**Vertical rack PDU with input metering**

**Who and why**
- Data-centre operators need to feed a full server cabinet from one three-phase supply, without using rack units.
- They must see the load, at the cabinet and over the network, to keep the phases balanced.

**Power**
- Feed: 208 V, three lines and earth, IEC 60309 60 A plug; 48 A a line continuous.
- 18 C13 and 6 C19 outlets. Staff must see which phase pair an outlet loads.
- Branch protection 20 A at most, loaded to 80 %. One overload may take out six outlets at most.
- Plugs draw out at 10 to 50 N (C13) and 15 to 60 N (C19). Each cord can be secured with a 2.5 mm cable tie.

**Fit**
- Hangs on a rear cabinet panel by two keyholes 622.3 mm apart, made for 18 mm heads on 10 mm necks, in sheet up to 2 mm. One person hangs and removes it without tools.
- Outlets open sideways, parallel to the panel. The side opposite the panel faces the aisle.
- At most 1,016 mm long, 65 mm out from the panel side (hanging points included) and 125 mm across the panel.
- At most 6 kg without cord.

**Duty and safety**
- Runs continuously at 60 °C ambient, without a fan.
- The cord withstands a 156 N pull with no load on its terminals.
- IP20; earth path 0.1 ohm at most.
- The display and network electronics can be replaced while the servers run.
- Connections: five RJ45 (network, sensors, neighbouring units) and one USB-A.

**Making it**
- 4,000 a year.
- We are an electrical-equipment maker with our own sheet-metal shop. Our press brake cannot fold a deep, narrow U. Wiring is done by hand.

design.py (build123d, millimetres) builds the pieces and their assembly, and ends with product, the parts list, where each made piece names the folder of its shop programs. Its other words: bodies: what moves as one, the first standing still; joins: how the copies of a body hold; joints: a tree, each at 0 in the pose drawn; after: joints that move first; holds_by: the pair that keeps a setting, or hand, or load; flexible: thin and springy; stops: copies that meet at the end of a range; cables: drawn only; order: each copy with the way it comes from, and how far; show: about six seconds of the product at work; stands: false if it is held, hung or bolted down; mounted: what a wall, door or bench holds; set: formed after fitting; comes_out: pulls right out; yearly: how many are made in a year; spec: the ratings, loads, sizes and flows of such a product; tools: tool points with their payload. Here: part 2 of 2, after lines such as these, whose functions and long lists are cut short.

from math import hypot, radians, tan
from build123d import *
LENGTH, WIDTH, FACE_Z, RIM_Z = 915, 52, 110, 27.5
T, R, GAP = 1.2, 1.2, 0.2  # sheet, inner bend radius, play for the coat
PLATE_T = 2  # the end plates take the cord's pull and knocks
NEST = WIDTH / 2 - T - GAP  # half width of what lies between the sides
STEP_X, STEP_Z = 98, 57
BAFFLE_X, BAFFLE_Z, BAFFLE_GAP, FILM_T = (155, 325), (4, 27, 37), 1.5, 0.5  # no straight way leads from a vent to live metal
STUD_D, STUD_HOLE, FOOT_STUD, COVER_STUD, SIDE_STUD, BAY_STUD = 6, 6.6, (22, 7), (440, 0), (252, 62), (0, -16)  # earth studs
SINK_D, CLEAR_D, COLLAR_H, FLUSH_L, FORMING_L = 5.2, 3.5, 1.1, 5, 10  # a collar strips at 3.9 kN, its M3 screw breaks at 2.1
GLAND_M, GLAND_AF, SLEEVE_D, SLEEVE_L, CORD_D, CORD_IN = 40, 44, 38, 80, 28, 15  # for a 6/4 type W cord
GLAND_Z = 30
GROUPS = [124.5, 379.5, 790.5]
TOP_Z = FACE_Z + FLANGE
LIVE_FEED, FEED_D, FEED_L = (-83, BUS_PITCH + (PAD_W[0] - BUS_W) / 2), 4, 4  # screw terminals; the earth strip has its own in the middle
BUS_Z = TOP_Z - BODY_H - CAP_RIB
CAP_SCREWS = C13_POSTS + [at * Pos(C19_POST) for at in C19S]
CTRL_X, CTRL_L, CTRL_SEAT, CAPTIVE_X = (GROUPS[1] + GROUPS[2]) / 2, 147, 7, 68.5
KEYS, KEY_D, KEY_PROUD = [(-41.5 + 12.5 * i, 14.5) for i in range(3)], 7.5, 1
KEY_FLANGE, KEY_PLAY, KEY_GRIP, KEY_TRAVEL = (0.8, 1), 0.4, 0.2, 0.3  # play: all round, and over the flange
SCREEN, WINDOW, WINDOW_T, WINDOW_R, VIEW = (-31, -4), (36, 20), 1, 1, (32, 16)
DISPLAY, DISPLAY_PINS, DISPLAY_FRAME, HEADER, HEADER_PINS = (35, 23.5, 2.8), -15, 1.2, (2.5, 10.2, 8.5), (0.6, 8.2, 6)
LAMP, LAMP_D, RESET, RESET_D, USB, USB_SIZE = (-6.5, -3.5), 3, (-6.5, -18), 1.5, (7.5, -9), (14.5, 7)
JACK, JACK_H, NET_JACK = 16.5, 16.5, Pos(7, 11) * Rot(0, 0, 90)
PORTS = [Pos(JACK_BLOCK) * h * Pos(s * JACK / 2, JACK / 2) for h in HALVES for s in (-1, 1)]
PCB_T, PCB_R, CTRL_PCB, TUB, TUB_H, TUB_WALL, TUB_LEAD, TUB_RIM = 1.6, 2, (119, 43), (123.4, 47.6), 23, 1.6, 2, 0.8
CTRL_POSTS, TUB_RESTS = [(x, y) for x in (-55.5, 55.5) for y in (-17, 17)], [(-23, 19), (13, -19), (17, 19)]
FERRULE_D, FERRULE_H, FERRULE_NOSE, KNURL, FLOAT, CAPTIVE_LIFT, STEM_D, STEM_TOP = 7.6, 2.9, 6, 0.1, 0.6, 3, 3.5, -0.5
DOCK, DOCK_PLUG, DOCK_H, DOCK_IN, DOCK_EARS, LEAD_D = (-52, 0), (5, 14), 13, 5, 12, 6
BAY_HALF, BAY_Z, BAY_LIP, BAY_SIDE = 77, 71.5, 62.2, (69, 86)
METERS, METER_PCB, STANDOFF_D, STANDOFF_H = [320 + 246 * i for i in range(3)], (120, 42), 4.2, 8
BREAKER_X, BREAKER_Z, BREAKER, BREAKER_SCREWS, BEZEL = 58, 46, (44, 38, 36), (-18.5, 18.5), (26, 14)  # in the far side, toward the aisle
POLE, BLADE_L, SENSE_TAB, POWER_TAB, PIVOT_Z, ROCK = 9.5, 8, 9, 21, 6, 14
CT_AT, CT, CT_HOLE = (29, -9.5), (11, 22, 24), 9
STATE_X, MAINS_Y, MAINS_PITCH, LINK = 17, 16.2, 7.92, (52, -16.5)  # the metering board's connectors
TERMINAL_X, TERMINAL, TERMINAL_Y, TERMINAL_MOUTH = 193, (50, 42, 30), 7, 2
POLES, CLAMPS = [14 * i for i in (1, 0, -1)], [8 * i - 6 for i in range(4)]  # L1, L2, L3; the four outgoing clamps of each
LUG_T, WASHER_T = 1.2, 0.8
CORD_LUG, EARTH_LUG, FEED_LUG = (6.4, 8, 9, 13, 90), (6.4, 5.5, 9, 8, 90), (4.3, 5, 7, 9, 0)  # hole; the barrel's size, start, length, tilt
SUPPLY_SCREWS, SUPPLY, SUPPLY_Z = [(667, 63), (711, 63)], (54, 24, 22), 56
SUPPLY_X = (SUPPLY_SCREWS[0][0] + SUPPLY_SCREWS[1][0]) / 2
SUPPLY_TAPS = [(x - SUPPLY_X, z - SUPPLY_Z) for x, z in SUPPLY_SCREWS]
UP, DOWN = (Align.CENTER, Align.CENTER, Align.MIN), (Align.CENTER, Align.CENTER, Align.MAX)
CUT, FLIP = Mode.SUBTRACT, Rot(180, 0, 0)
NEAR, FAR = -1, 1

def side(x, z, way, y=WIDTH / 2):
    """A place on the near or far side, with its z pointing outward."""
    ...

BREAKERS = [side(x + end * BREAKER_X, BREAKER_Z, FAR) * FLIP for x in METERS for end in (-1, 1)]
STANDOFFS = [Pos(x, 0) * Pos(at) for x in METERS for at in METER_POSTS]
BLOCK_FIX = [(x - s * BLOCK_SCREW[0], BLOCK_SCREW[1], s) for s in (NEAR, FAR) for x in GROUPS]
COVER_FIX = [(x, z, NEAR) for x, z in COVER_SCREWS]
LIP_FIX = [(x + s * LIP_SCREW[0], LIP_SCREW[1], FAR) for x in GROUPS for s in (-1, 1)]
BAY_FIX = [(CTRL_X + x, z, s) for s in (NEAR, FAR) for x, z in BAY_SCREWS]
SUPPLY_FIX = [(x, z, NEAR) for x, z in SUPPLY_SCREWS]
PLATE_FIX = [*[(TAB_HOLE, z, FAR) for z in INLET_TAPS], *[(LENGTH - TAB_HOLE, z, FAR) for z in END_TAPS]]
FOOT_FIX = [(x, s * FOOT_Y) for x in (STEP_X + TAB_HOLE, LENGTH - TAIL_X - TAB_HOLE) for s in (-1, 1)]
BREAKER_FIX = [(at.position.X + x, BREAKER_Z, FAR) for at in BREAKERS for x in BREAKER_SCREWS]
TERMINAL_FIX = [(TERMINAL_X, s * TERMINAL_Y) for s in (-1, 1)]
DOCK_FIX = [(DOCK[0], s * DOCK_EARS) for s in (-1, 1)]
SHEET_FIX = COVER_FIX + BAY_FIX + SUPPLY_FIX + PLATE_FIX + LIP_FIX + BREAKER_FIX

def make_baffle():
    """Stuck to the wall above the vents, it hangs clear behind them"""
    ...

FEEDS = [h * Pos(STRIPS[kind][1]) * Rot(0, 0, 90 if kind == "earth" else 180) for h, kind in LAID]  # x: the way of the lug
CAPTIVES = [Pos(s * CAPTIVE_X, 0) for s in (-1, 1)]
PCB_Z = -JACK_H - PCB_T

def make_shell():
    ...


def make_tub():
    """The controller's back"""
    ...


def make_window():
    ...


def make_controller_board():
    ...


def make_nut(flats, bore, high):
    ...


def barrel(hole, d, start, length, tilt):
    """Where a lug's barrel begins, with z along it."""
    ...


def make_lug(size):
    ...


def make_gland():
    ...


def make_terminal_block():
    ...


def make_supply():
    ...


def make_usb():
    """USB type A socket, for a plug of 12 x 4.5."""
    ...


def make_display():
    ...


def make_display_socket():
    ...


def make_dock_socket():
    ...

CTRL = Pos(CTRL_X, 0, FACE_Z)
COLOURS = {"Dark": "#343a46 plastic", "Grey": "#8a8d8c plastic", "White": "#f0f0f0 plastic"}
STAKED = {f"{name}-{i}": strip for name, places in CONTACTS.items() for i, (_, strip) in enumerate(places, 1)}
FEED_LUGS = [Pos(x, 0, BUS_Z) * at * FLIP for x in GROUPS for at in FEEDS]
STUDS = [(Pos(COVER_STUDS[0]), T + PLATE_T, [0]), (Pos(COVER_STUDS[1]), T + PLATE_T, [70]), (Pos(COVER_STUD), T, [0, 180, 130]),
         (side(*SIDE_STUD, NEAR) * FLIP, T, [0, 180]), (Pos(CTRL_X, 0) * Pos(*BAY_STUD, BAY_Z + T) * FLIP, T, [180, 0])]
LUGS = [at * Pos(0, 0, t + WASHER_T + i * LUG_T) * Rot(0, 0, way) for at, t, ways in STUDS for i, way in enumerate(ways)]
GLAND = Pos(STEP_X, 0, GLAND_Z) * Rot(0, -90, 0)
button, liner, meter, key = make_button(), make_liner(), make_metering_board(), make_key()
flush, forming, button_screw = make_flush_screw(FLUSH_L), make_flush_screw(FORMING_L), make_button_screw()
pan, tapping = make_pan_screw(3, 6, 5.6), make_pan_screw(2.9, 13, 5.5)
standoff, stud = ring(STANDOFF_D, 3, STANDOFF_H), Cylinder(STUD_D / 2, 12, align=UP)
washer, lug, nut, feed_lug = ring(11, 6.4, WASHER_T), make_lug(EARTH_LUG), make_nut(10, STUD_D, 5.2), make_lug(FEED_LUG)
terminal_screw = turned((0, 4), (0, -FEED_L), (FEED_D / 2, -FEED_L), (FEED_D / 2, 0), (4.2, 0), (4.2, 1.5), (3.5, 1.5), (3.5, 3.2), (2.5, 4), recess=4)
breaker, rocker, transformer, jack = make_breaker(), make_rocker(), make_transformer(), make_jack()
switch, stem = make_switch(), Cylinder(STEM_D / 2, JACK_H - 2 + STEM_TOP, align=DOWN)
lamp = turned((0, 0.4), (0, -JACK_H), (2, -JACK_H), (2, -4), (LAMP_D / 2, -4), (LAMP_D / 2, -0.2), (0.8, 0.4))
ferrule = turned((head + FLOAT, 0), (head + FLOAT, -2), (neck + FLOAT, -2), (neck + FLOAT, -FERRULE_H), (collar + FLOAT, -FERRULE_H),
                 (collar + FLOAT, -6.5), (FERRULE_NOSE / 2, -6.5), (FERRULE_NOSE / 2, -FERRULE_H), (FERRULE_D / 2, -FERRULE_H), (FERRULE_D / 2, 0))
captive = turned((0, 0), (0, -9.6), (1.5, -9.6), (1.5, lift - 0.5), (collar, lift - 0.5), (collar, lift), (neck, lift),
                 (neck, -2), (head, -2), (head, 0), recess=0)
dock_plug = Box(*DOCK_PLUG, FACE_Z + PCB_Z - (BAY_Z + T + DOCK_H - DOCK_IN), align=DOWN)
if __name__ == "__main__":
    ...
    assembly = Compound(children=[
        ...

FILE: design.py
        *[at * feed_lug for at in FEED_LUGS],  # Feed lug
        *[at * Pos(0, 0, LUG_T) * terminal_screw for at in FEED_LUGS],  # Terminal screw
        *[side(*at) * forming for at in BLOCK_FIX],  # Block screw
        *[side(*at) * flush for at in SHEET_FIX],  # Side screw
        *[Pos(at) * FLIP * flush for at in FOOT_FIX + TERMINAL_FIX],  # Rear screw
        *[Pos(CTRL_X, 0) * Pos(*at, BAY_Z) * FLIP * flush for at in DOCK_FIX],  # Dock screw

        GLAND * make_gland(),  # Gland-1
        GLAND * Pos(0, 0, -PLATE_T - 5) * make_nut(GLAND_AF, GLAND_M, 5),  # Gland nut-1
        GLAND * Pos(0, 0, -CORD_IN) * Cylinder(CORD_D / 2, CORD_IN + SLEEVE_L, align=UP),  # Cord-1
        Pos(TERMINAL_X, 0, T) * make_terminal_block(),  # Terminal block-1
        *[at * stud for at, _, _ in STUDS],  # Earth stud
        *[at * Pos(0, 0, t) * washer for at, t, _ in STUDS],  # Toothed washer
        LUGS[0] * make_lug(CORD_LUG),  # Cord lug-1
        *[at * lug for at in LUGS[1:]],  # Earth lug
        *[at * Pos(0, 0, t + WASHER_T + len(ways) * LUG_T) * nut for at, t, ways in STUDS],  # Earth nut
        *[at * breaker for at in BREAKERS],  # Breaker
        *[at * rocker for at in BREAKERS],  # Breaker rocker
        *[at * standoff for at in STANDOFFS],  # Standoff
        *[Pos(x, 0, T) * liner for x in METERS],  # Liner
        Pos(BAFFLE_X[0], T - NEST) * make_baffle(),  # Vent baffle-1
        *[Pos(x, 0, STANDOFF_H) * meter for x in METERS],  # Metering board
        *[Pos(x + end * CT_AT[0], CT_AT[1], STANDOFF_H + PCB_T) * transformer for x in METERS for end in (-1, 1)],  # Current transformer
        *[at * Pos(0, 0, STANDOFF_H + PCB_T) * pan for at in STANDOFFS],  # Board screw
        side(SUPPLY_X, SUPPLY_Z, NEAR, WIDTH / 2 - T) * make_supply(),  # Power supply-1
        Pos(CTRL_X, 0) * Pos(*DOCK, BAY_Z + T) * make_dock_socket(),  # Dock socket-1
        CTRL * make_shell(),  # Controller shell-1
        CTRL * make_tub(),  # Controller back-1
        CTRL * Pos(0, 0, PCB_Z) * make_controller_board(),  # Controller board-1
        CTRL * Pos(*SCREEN, -WINDOW_T) * make_window(),  # Window-1
        CTRL * Pos(SCREEN) * make_display(),  # Display-1
        CTRL * Pos(SCREEN) * Pos(DISPLAY_PINS, 0, -JACK_H) * make_display_socket(),  # Display socket-1
        CTRL * Pos(LAMP) * lamp,  # Status LED-1
        CTRL * NET_JACK * jack,  # Network jack-1
        *[CTRL * at * jack for at in PORTS],  # Port jack
        CTRL * Pos(USB) * make_usb(),  # USB socket-1
        CTRL * Pos(*DOCK, PCB_Z) * dock_plug,  # Dock plug-1
        *[CTRL * Pos(*at, -JACK_H) * switch for at in KEYS],  # Key switch
        *[CTRL * Pos(*at, STEM_TOP) * stem for at in KEYS],  # Switch stem
        *[CTRL * Pos(at) * key for at in KEYS],  # Key
        *[CTRL * at * ferrule for at in CAPTIVES],  # Captive ferrule
        *[CTRL * at * captive for at in CAPTIVES],  # Captive screw
        *[CTRL * Pos(*at, -TUB_H) * FLIP * tapping for at in CTRL_POSTS],  # Controller screw
    ])


# ---- Wiring
# The insulated receptacles on the breakers' tabs, the boards' plugs, the ties and the wires' slack are left out

def wire(d, colour, *corners, bend=6):
    """A wire along straight runs, rounded at the corners."""
    points, through = [Vector(at) for at in corners], []
    for a, b in zip(points, points[1:]):
        way, r = (b - a).normalized(), min(bend, 0.45 * (b - a).length)
        through += [(a + way * r * (a is not points[0]), way), (b - way * r * (b is not points[-1]), way)]
    return {"d": d, "finish": f"{colour} plastic", "through": [["frame", list(at), list(way)] for at, way in through]}


PHASES, CORE, BOND, BRANCH, SIGNAL, LEAD = ("black", "red", "blue"), 7, 4, 3.3, 2, 3  # 6, 10, 12 and 18 AWG; low-voltage cable
DUCT_Y, DUCT_Z, DUCT_PITCH, RISER_Y = -21, 54, 3.5, -13.5  # the feeds run in pairs between the near side and the breakers
LANES = [((17, 13.5), 72), ((4, 7.5), 68), ((4, 7.5), 72)]  # a group's load wires run over the breakers: y of its two banks, and z
BOARD_Z, TIP, FLAG = STANDOFF_H + PCB_T, BREAKER[0] / 2 + BLADE_L, 3
SENSE_Y, POWER_Y = WIDTH / 2 - SENSE_TAB, WIDTH / 2 - POWER_TAB
DOCK_LEAD = [(CTRL_X + DOCK[0], y, z) for y, z in ((RISER_Y, 60), (DOCK[1], 60), (DOCK[1], BAY_Z - T))]


def off(lug, size=EARTH_LUG):
    """Where a wire leaves a lug."""
    return [(lug * barrel(*size) * Pos(0, 0, size[3] + run)).position for run in (0, 5)]


def cord_cores():
    cut, inlet, (lug, _) = STEP_X + CORD_IN, TERMINAL_X - TERMINAL[0] / 2 + TERMINAL_MOUTH, off(LUGS[0], CORD_LUG)
    loop = (GLAND_Z + CORE - lug.Z) / 2  # the earth core is the longest, and the last to be pulled off
    runs = [[[(cut, y, GLAND_Z + z), (1, 0, 0)], [(inlet, pole, T + TERMINAL[2] / 2), (1, 0, 0)]]
            for pole, (y, z) in zip(POLES, ((CORE, 0), (0, -CORE), (-CORE, 0)))]
    runs.append([[(cut, 0, GLAND_Z + CORE), (1, 0, 0)], [lug + (0, 0, 2 * loop), (1, 0, 0)], [lug + (loop, 0, loop), (0, 0, -1)], [lug, (-1, 0, 0)]])
    return [{"d": CORE, "finish": f"{colour} plastic", "through": [["frame", list(at), list(way)] for at, way in run]}
            for colour, run in zip((*PHASES, "green"), runs)]


def earth_wires():
    end_3, cover_bay, cover_side, cover_2, side_cover, side_1, bay_cover, bay_dock = (off(lug) for lug in LUGS[1:])
    strips, over = [off(lug, FEED_LUG)[0] for lug in FEED_LUGS[::len(FEEDS)]], BREAKER_Z + BREAKER[1] / 2 + 3
    ways = [side_1, [*cover_2, (*tuple(cover_2[1])[:2], over)],
            [*end_3, *[(end_3[1].X + 6, -4, z) for z in (RIM_Z, over)], (strips[2].X, 0, over)]]
    return [*[wire(BRANCH, "green", *way, (strip.X, strip.Y, over), strip) for way, strip in zip(ways, strips)],
            wire(BOND, "green", *cover_side, (cover_side[1].X, RISER_Y, SIDE_STUD[1]), *side_cover[::-1]),
            wire(BOND, "green", *cover_bay, (cover_bay[1].X, RISER_Y, bay_cover[1].Z), *bay_cover[::-1]),
            wire(SIGNAL, "green", *bay_dock, bay_dock[1] - (0, 0, 10), *DOCK_LEAD)]

def bank_wires(g, end):
    """Feed, load and sense wires of one bank. The groups lie in delta: L1-L2, L2-L3, L3-L1."""
    meter, second, (lanes, lane_z), wires = METERS[g], end > 0, LANES[g], []
    line, load, row = meter + end * (BREAKER_X + TIP), meter + end * (BREAKER_X - TIP), DUCT_Z - DUCT_PITCH * (2 * g + second)
    for upper, way in enumerate((-1, 1)):
        phase, z, lane = (g + upper) % 3, BREAKER_Z + way * POLE, way * lanes[second]
        colour, clamp, duct = PHASES[phase], (TERMINAL_X + CLAMPS[2 * upper + second], POLES[phase]), DUCT_Y + upper * DUCT_PITCH
        cross, flag, turn = clamp[0] + 4 * (phase < g), line + end * FLAG, line + end * FLAG - upper * DUCT_PITCH
        wires.append(wire(BRANCH, colour, (*clamp, T + TERMINAL[2] - TERMINAL_MOUTH), (cross, clamp[1], row), (cross, duct, row), (turn, duct, row),
                          (turn, RISER_Y, row), (flag, -4, z), (flag, POWER_Y, z), (line, POWER_Y, z)))
        flag, behind, rise, hole = load - end * FLAG, meter + end * (CT_AT[0] + 13), meter + end * STATE_X, (CT_AT[1], BOARD_Z + CT[2] / 2)
        way_up = [(flag, -4, z), (rise, lane, z + 5)] if upper else [  # the lower pole passes the current transformer
            (flag, RISER_Y, z), (behind, RISER_Y, z), (behind, RISER_Y, hole[1]), (behind - end * 4, *hole), (rise, *hole)]
        lug = (GROUPS[g] + end * (FEED_LUG[2] - LIVE_FEED[0]), way * LIVE_FEED[1])
        wires.append(wire(BRANCH, colour, (load, POWER_Y, z), (flag, POWER_Y, z), *way_up, (rise, lane, lane_z), (lug[0], lane, lane_z),
                          (*lug, lane_z), (*lug, BUS_Z - FEED_LUG[3])))
        pin = rise - end * way * MAINS_PITCH / 2  # the load side tells the breaker's state
        wires.append(wire(SIGNAL, colour, (load, SENSE_Y, z), (pin, SENSE_Y, z), (pin, MAINS_Y, BOARD_Z)))
        out, pin, over = line + end * (18 - 3 * upper), meter - way * MAINS_PITCH / 2, (21, 69.5 - 2.5 * upper)
        if not second:  # the line side gives the voltage
            wires.append(wire(SIGNAL, colour, (line, SENSE_Y, z), (out, SENSE_Y, z), (out, *over), (pin, *over), (pin, MAINS_Y, BOARD_Z)))
        elif g == 1:  # and feeds the supply, at full gauge up to its fuse
            mains = (SUPPLY_X + 10 - 8 * upper, T + SUPPLY[2] - WIDTH / 2, SUPPLY_Z)
            wires.append(wire(BRANCH, colour, (line, SENSE_Y, z), (mains[0], SENSE_Y, z), (mains[0], POWER_Y, SUPPLY_Z), mains))
    return wires


def low_voltage():
    """5 V from the supply to the dock; 5 V and RS-485 from there through the three meters."""
    ports, lift = [Vector(x + end * LINK[0], LINK[1], BOARD_Z) for x in METERS for end in (-1, 1)], Vector(0, 0, 14)
    x, y, under = DOCK_LEAD[0][0], DUCT_Y + 2, 31.5
    return [*[wire(LEAD, "grey", a, a + lift, b + lift, b) for a, b in (ports[1:3], ports[3:5])],
            wire(LEAD, "grey", ports[0], ports[0] + lift, (ports[0].X, y, under), (x - 22, y, under), (x - 22, RISER_Y, under), *DOCK_LEAD),
            wire(LEAD, "grey", (SUPPLY_X - SUPPLY[0] / 2, y, SUPPLY_Z), (x + 10, y, SUPPLY_Z), *DOCK_LEAD)]


# ---- Product

def copies(name, last, first=1):
    return [f"{name}-{i}" for i in range(first, last + 1)]


def put(names, way=(0, 0, 1), travel=40):
    return {"put": names, "from": list(way), "travel": travel}


def screw_in(places, way):
    names = dict(zip(BLOCK_FIX + SHEET_FIX, copies("Block screw", len(BLOCK_FIX)) + copies("Side screw", len(SHEET_FIX))))
    return put([names[at] for at in places if at[2] == way], (0, way, 0), 15)


def earth_stack(n, way):
    """Washer, lugs and nut of stud n."""
    lugs, first = ["Cord lug-1", *copies("Earth lug", len(LUGS) - 1)], sum(len(ways) for _, _, ways in STUDS[:n - 1])
    return [put([name], way, 14) for name in (f"Toothed washer-{n}", *lugs[first:first + len(STUDS[n - 1][2])], f"Earth nut-{n}")]


def made(folder, material, finish):
    return {"folder": folder, "material": material, "finish": finish}


def bought(name, finish, material, grams, *threads):
    return {"bought": name, "finish": finish, "material": material, "grams": grams, "threads": list(threads)}


def thread(male, start, end, d=3, pitch=0.5):
    return {"male": male, "d": d, "pitch": pitch, "from": list(start), "to": list(end)}


REAR, STEEL, BLACK, COAT = (0, 0, -1), "steel DC01", "#1b1c1e plastic", "#26292a paint"
FLUSH = bought("countersunk screw M3x5, undercut head 5.2, cross recess, locking patch", "zinc steel", "steel", 0.3,
               thread(True, (0, 0, -1.1), (0, 0, -FLUSH_L)))
BREAKER_NAME = "hydraulic-magnetic circuit breaker 2-pole 20 A 240 V 5 kA, twin 6.3 tabs, flat rocker switch"
SWITCH_NAME, CAPTIVE_NAME = "tactile switch 6x6x16 12 V 50 mA 3.2 N", "captive panel screw M3, knurled ferrule, float 0.6"
C19_NAMES = [name for colour in COLOURS for name in copies(f"{colour} C19 outlet", 2)]
ON_BOARD = ["Display socket-1", "Status LED-1", "Network jack-1", *copies("Port jack", 4), "USB socket-1"]
UNDONE = {"screw 1": CAPTIVE_LIFT / 0.5 * 360, "screw 2": CAPTIVE_LIFT / 0.5 * 360}

product = {
    "name": "Vertical monitored rack PDU",
    "yearly": 4000,
    "pieces": {
        "Channel": made("channel", STEEL, COAT),
        "Rear cover": made("cover", STEEL, COAT),
        "Inlet plate": made("inlet_plate", STEEL, COAT),
        "End plate": made("end_plate", STEEL, COAT),
        "Bay": made("bay", "galvanised steel DX51D", "zinc steel"),
        "Mounting button": made("button", "cold-heading steel C10C", "blackened steel"),
        **{f"{colour} C13 block": made("c13_block", "PC V0", finish) for colour, finish in COLOURS.items()},
        **{f"{colour} C19 outlet": made("c19_outlet", "PC V0", finish) for colour, finish in COLOURS.items()},
        "C13 contact": {**made("c13_contact", "phosphor bronze", "tin"), "flexible": True, "set": True},
        "C19 contact": {**made("c19_contact", "phosphor bronze", "tin"), "flexible": True, "set": True},
        "Near strip": made("near_strip", "copper", "tin"),
        "Far strip": made("far_strip", "copper", "tin"),
        "Earth strip": made("earth_strip", "copper", "tin"),
        "Rear cap": made("rear_cap", "PBT-GF30 V0", "#4a4d50 plastic"),
        "Liner": made("liner", "PC V0", BLACK),
        "Vent baffle": made("baffle", "PC V0", BLACK),
        "Metering board": made("metering_board", "FR4", "green plastic"),
        "Controller board": made("controller_board", "FR4", "green plastic"),
        "Controller shell": made("shell", "PC-ABS V0", "#242627 plastic"),
        "Controller back": made("tub", "PC-ABS V0", "#242627 plastic"),
        "Window": made("window", "PC", "clear"),
        "Key": made("key", "PC-ABS V0", "white plastic"),
        "Button screw": bought("countersunk socket screw M4x8 to ISO 10642, locking patch", "zinc steel", "steel", 0.9,
                               thread(True, (0, 0, -2.5), (0, 0, -8), 4, 0.7)),
        "Cap screw": {"bought": "TAPPING 2.9x13"},
        "Controller screw": {"bought": "TAPPING 2.9x13"},
        "Board screw": {"bought": "ISO7045 M3x6"},
        "Standoff": {"bought": "STANDOFF M3x8"},
        "Earth stud": {"bought": "STUD M6x12", "finish": COAT},
        "Earth nut": {"bought": "ISO4032 M6"},
        "Side screw": FLUSH, "Rear screw": FLUSH, "Dock screw": FLUSH,
        "Block screw": bought("countersunk thread-forming screw 3x10, undercut head 5.2, cross recess", "zinc steel", "steel", 0.6,
                              thread(True, (0, 0, -1.1), (0, 0, -FORMING_L), pitch=-1.1)),
        "Terminal screw": bought("terminal screw M4 with captive spring and plain washer, 4 under them", "nickel", "brass", 1.6,
                                 thread(True, (0, 0, 0), (0, 0, -FEED_L), FEED_D, 0.7)),
        "Toothed washer": bought("toothed washer DIN 6798 M6", "zinc steel", "spring steel", 0.4),
        "Feed lug": bought("crimp ring terminal M4 for 12 AWG, angled", "tin", "copper", 1.5),
        "Earth lug": bought("crimp ring terminal M6 for 12 to 10 AWG", "tin", "copper", 2),
        "Cord lug": bought("crimp ring terminal M6 for 6 AWG", "tin", "copper", 5),
        "Gland": bought("cable gland M40x1.5 with cord clamp and bend guard, 22 to 32", "#242627 plastic", "PA6 V0", 70,
                        thread(True, (0, 0, 0), (0, 0, 3 - CORD_IN), GLAND_M, 1.5)),
        "Gland nut": bought("gland locknut M40x1.5", "nickel", "brass", 18, thread(False, (0, 0, 0), (0, 0, 5), GLAND_M, 1.5)),
        "Cord": bought("mains cord type W 4 x 6 AWG 600 V 90 C with IEC 60309 60 A plug, drawn to the gland's end", "black rubber", "rubber", 120),
        "Terminal block": bought("distribution terminal block 3-pole 600 V 65 A, each pole one 6 AWG screw clamp and four 12 AWG spring clamps",
                                 "grey plastic", "PA6 V0", 120, *[thread(False, (0, y, 0), (0, y, 6)) for _, y in TERMINAL_FIX]),
        "Breaker": bought(BREAKER_NAME, BLACK, "PBT-GF30 V0", 110, *[thread(False, (x, 0, T), (x, 0, T + 6)) for x in BREAKER_SCREWS]),
        "Breaker rocker": bought(BREAKER_NAME, BLACK, "PBT-GF30 V0", 2),
        "Current transformer": bought("current transformer 30 A 1000:1, 4 kV", BLACK, "PBT-GF30 V0", 14),
        "Power supply": bought("enclosed isolated power supply 85 to 264 V in, 5 V 15 W out, with fuse and varistor", BLACK, "PC V0", 55,
                               *[thread(False, (*at, 0), (*at, -6)) for at in SUPPLY_TAPS]),
        "Dock socket": bought("blind-mate panel connector socket 5-pole 3 A, float 1", BLACK, "PBT-GF30 V0", 4,
                              *[thread(False, (0, y, 0), (0, y, 6)) for y in (-DOCK_EARS, DOCK_EARS)]),
        "Dock plug": bought("blind-mate board connector plug 5-pole 3 A, the two outer poles make first", BLACK, "PBT-GF30 V0", 1),
        "Display": bought("OLED display 1.3 in 128x64 I2C 3.3 V 0.1 W", "#16456e plastic", "glass", 6),
        "Display socket": bought("pin socket 1x4, 2.54 pitch, 8.5 high", BLACK, "PBT-GF30 V0", 0.4),
        "Status LED": bought("LED 3 mm green 2 V 5 mA on a spacer", "#58c070 plastic", "epoxy", 0.3),
        "Network jack": bought("RJ45 jack, vertical, shielded, with magnetics", "nickel", "brass", 5),
        "Port jack": bought("RJ45 jack, vertical", BLACK, "PBT-GF30 V0", 3),
        "USB socket": bought("USB type A socket, vertical", "nickel", "brass", 2),
        "Key switch": bought(SWITCH_NAME, BLACK, "PA6 V0", 0.3),
        "Switch stem": bought(SWITCH_NAME, BLACK, "PA6 V0", 0.1),
        "Captive ferrule": bought(CAPTIVE_NAME, "blackened steel", "steel", 0.5),
        "Captive screw": bought(CAPTIVE_NAME, "zinc steel", "steel", 0.6, thread(True, (0, 0, -FERRULE_H - CAPTIVE_LIFT - 0.5), (0, 0, -9.6))),
    },
    "bodies": {
        "frame": ["Channel-1"],
        "controller": ["Controller shell-1", "Controller back-1", "Controller board-1", "Window-1", "Display-1", "Dock plug-1", *ON_BOARD,
                       *copies("Key switch", 3), *copies("Captive ferrule", 2), *copies("Controller screw", 4)],
        **{f"key {i}": [f"Key-{i}", f"Switch stem-{i}"] for i in (1, 2, 3)},
        **{f"screw {i}": [f"Captive screw-{i}"] for i in (1, 2)},
        **{f"rocker {i}": [f"Breaker rocker-{i}"] for i in range(1, 7)},
    },
    "joins": [
        *[[name, strip, how] for name, strip in STAKED.items() for how in ("stake", "solder")],
        *[[name, "Channel-1", "snap"] for name in C19_NAMES],
        # Studs and standoffs are clinched in bare steel before the coat, which covers only their heads; here they follow it
        *[[name, "Rear cover-1", "press"] for name in (*copies("Standoff", 12), *copies("Earth stud", 3))],
        ["Earth stud-4", "Channel-1", "press"], ["Earth stud-5", "Bay-1", "press"],
        ["Cord-1", "Gland-1", "clamp"],
        *[[name, "Rear cover-1", "glue"] for name in (*copies("Liner", 3), "Vent baffle-1")],
        *[[f"Current transformer-{i + 1}", f"Metering board-{i // 2 + 1}", "solder"] for i in range(6)],
        *[[name, "Controller board-1", "solder"] for name in (*ON_BOARD, "Dock plug-1", *copies("Key switch", 3))],
        *[[f"Key-{i}", f"Switch stem-{i}", "press"] for i in (1, 2, 3)],
        *[[name, "Controller shell-1", "press"] for name in copies("Captive ferrule", 2)],
        *[[name, "Controller shell-1", "glue"] for name in ("Window-1", "Display-1")],
    ],
    "joints": [
        {"name": "swap", "type": "slide", "on": "frame", "moves": "controller", "at": [CTRL_X, 0, FACE_Z], "axis": [0, 0, 1],
         "range": [0, 50], "comes_out": True, "after": UNDONE, "holds_by": "hand"},
        # The screws are captive in the controller, but their threads run in the bay's collars
        *[{"name": f"screw {i}", "type": "screw", "on": "controller", "moves": f"screw {i}", "at": list((CTRL * at).position),
           "axis": [0, 0, 1], "pitch": 0.5, "range": [0, UNDONE[f"screw {i}"]]} for i, at in enumerate(CAPTIVES, 1)],
        *[{"name": f"key {i}", "type": "slide", "on": "controller", "moves": f"key {i}", "at": list((CTRL * Pos(at)).position),
           "axis": [0, 0, -1], "range": [0, KEY_TRAVEL]} for i, at in enumerate(KEYS, 1)],
        *[{"name": f"breaker {i}", "type": "hinge", "on": "frame", "moves": f"rocker {i}", "at": list((at * Pos(0, 0, PIVOT_Z)).position),
           "axis": [0, 0, 1], "range": [0, ROCK], "holds_by": [f"Breaker-{i}", f"Breaker rocker-{i}"]} for i, at in enumerate(BREAKERS, 1)],
    ],
    "stops": [
        {"joint": "swap", "at": 0, "between": ["Controller shell-1", "Bay-1"]},
        *[{"joint": f"key {i}", "at": KEY_TRAVEL, "between": [f"Switch stem-{i}", f"Key switch-{i}"]} for i in (1, 2, 3)],
    ],
    "cables": [*cord_cores(), *earth_wires(), *[cable for g in range(3) for end in (-1, 1) for cable in bank_wires(g, end)], *low_voltage()],
    "order": [
        *[{"group": f"bus {strip}", "steps": [{"put": [strip]}, put([name for name, on in STAKED.items() if on == strip], travel=10)]}
          for strip in dict.fromkeys(STAKED.values())],  # staked and soldered in a jig, away from the plastic
        *[{"group": f"meter {g}", "steps": [{"put": [f"Metering board-{g}"]}, put(copies("Current transformer", 2 * g, 2 * g - 1))]} for g in (1, 2, 3)],
        {"group": "inlet", "steps": [{"put": ["Inlet plate-1"]}, put(["Gland-1"], (-1, 0, 0), 115), put(["Gland nut-1"], (1, 0, 0), 20),
                                     put(["Cord-1"], (-1, 0, 0), 120)]},
        {"group": "rear", "steps": [
            {"put": ["Rear cover-1"]}, put([*copies("Standoff", 12), *copies("Earth stud", 3)], REAR, 14), put([*copies("Liner", 3), "Vent baffle-1"]),
            put(["Terminal block-1", "End plate-1", "@inlet"], travel=110), put(copies("Rear screw", len(FOOT_FIX + TERMINAL_FIX)), REAR, 10),
            screw_in(PLATE_FIX, FAR), *[step for n in (1, 2, 3) for step in earth_stack(n, (0, 0, 1))],
            put([f"@meter {g}" for g in (1, 2, 3)]), put(copies("Board screw", 12)),
            *[{"put": [f"Breaker-{i}", f"Breaker rocker-{i}"], "path": [[0, -3, 0], [0, 0, 85]]} for i in range(1, 7)], screw_in(BREAKER_FIX, FAR)]},
        {"group": "bay", "steps": [{"put": ["Bay-1"]}, put(["Earth stud-5", "Dock socket-1"]), put(copies("Dock screw", 2), REAR, 10),
                                   *earth_stack(5, REAR)]},
        {"group": "board", "steps": [
            {"put": ["Controller board-1"]}, put(["Dock plug-1"], REAR), *[put([name]) for name in ON_BOARD],
            *[put([f"Key switch-{i}", f"Switch stem-{i}"]) for i in (1, 2, 3)], put(copies("Key", 3))]},
        {"group": "controller", "steps": [
            {"put": ["Controller shell-1"]}, put(["Window-1"]), *[put([f"Captive ferrule-{i}", f"Captive screw-{i}"]) for i in (1, 2)],
            put(["Display-1"], REAR), put(["@board"], REAR),
            put(["Controller back-1"], REAR), put(copies("Controller screw", 4), REAR)]},
        {"put": ["Channel-1"]},
        put(["Earth stud-4"], (0, NEAR, 0), 14),
        put([*C19_NAMES, *[f"{colour} C13 block-1" for colour in COLOURS]]),
        screw_in(BLOCK_FIX, NEAR),
        *[put([f"@bus {strip}"], REAR, 20) for strip in dict.fromkeys(STAKED.values())],  # one by one and in sight; the channel lies on its face
        {"put": copies("Rear cap", 3), "path": [[0, 0, -28], [0, 60, 0]]},
        put(copies("Cap screw", 3 * len(CAP_SCREWS)), REAR, 80),
        put(copies("Feed lug", len(FEED_LUGS)), REAR, 15), put(copies("Terminal screw", len(FEED_LUGS)), REAR, 15),  # 1.2 Nm
        put(["@bay"], REAR, 80), put(["Power supply-1"], REAR, 50),
        screw_in(BAY_FIX + SUPPLY_FIX, NEAR), *earth_stack(4, (0, FAR, 0)),
        {"put": ["@rear"], "path": [[0, 0, -13], [0, 60, 0]]},  # the halves are wired side by side, and close with the wires in sight
        screw_in(COVER_FIX, NEAR), screw_in(BLOCK_FIX + BAY_FIX + LIP_FIX, FAR),
        put(copies("Mounting button", 2), (0, -1, 0), 15), put(copies("Button screw", 2), (0, -1, 0), 15),  # 1.5 Nm, under half of what strips a collar
        put(["@controller"], travel=50),
    ],
    "show": [
        {"light": True, "seconds": 0.6},
        *[{"move": {f"key {i}": at}, "seconds": 0.2} for i in (1, 2, 3) for at in (KEY_TRAVEL, 0)],
        {"move": UNDONE, "seconds": 1}, {"light": False, "seconds": 0.1}, {"move": {"swap": 50}, "seconds": 1.1},
        {"move": {"swap": 0}, "seconds": 1.1}, {"light": True, "seconds": 0.2}, {"move": dict.fromkeys(UNDONE, 0), "seconds": 1},
    ],
    "stands": False, "mounted": copies("Mounting button", 2),
    "spec": {
        # The watts pass through it, as three phases of 48 A in six banks of 16 A at most; it loses about 25 W itself
        "size": [LENGTH, None, TOP_Z], "volts": 208, "watts": 17300, "ip": 20,
        "mates": [["Grey C13 block-1", "C13"], ["Grey C19 outlet-1", "C19"], ["Network jack-1", "RJ45 jack"], ["Port jack-1", "RJ45 jack"],
                  ["USB socket-1", "USB A"], ["Mounting button-1", "cabinet keyhole"]],
        "swap": {"pull": [0, 0, 1], "grip": "Controller shell-1", "tools": True, "undo": copies("Captive screw", 2)},
        "amps": {"Near strip-1": 16, "Far strip-1": 16, "C13 contact-1": 10, "C19 contact-1": 16},
        "live": {name: 208 for pair in STAKED.items() if "Earth" not in pair[1] for name in pair},
        "loads": [{"on": "Grey C19 outlet-1", "newtons": 60, "way": [0, 0, 1]}, {"on": "Grey C13 block-1", "newtons": 50, "way": [0, 0, -1]},
                  {"on": "Gland-1", "newtons": 156, "way": [-1, 0, 0]}, {"on": "Channel-1", "newtons": 100, "way": [1, 0, 0]}],
    },
}
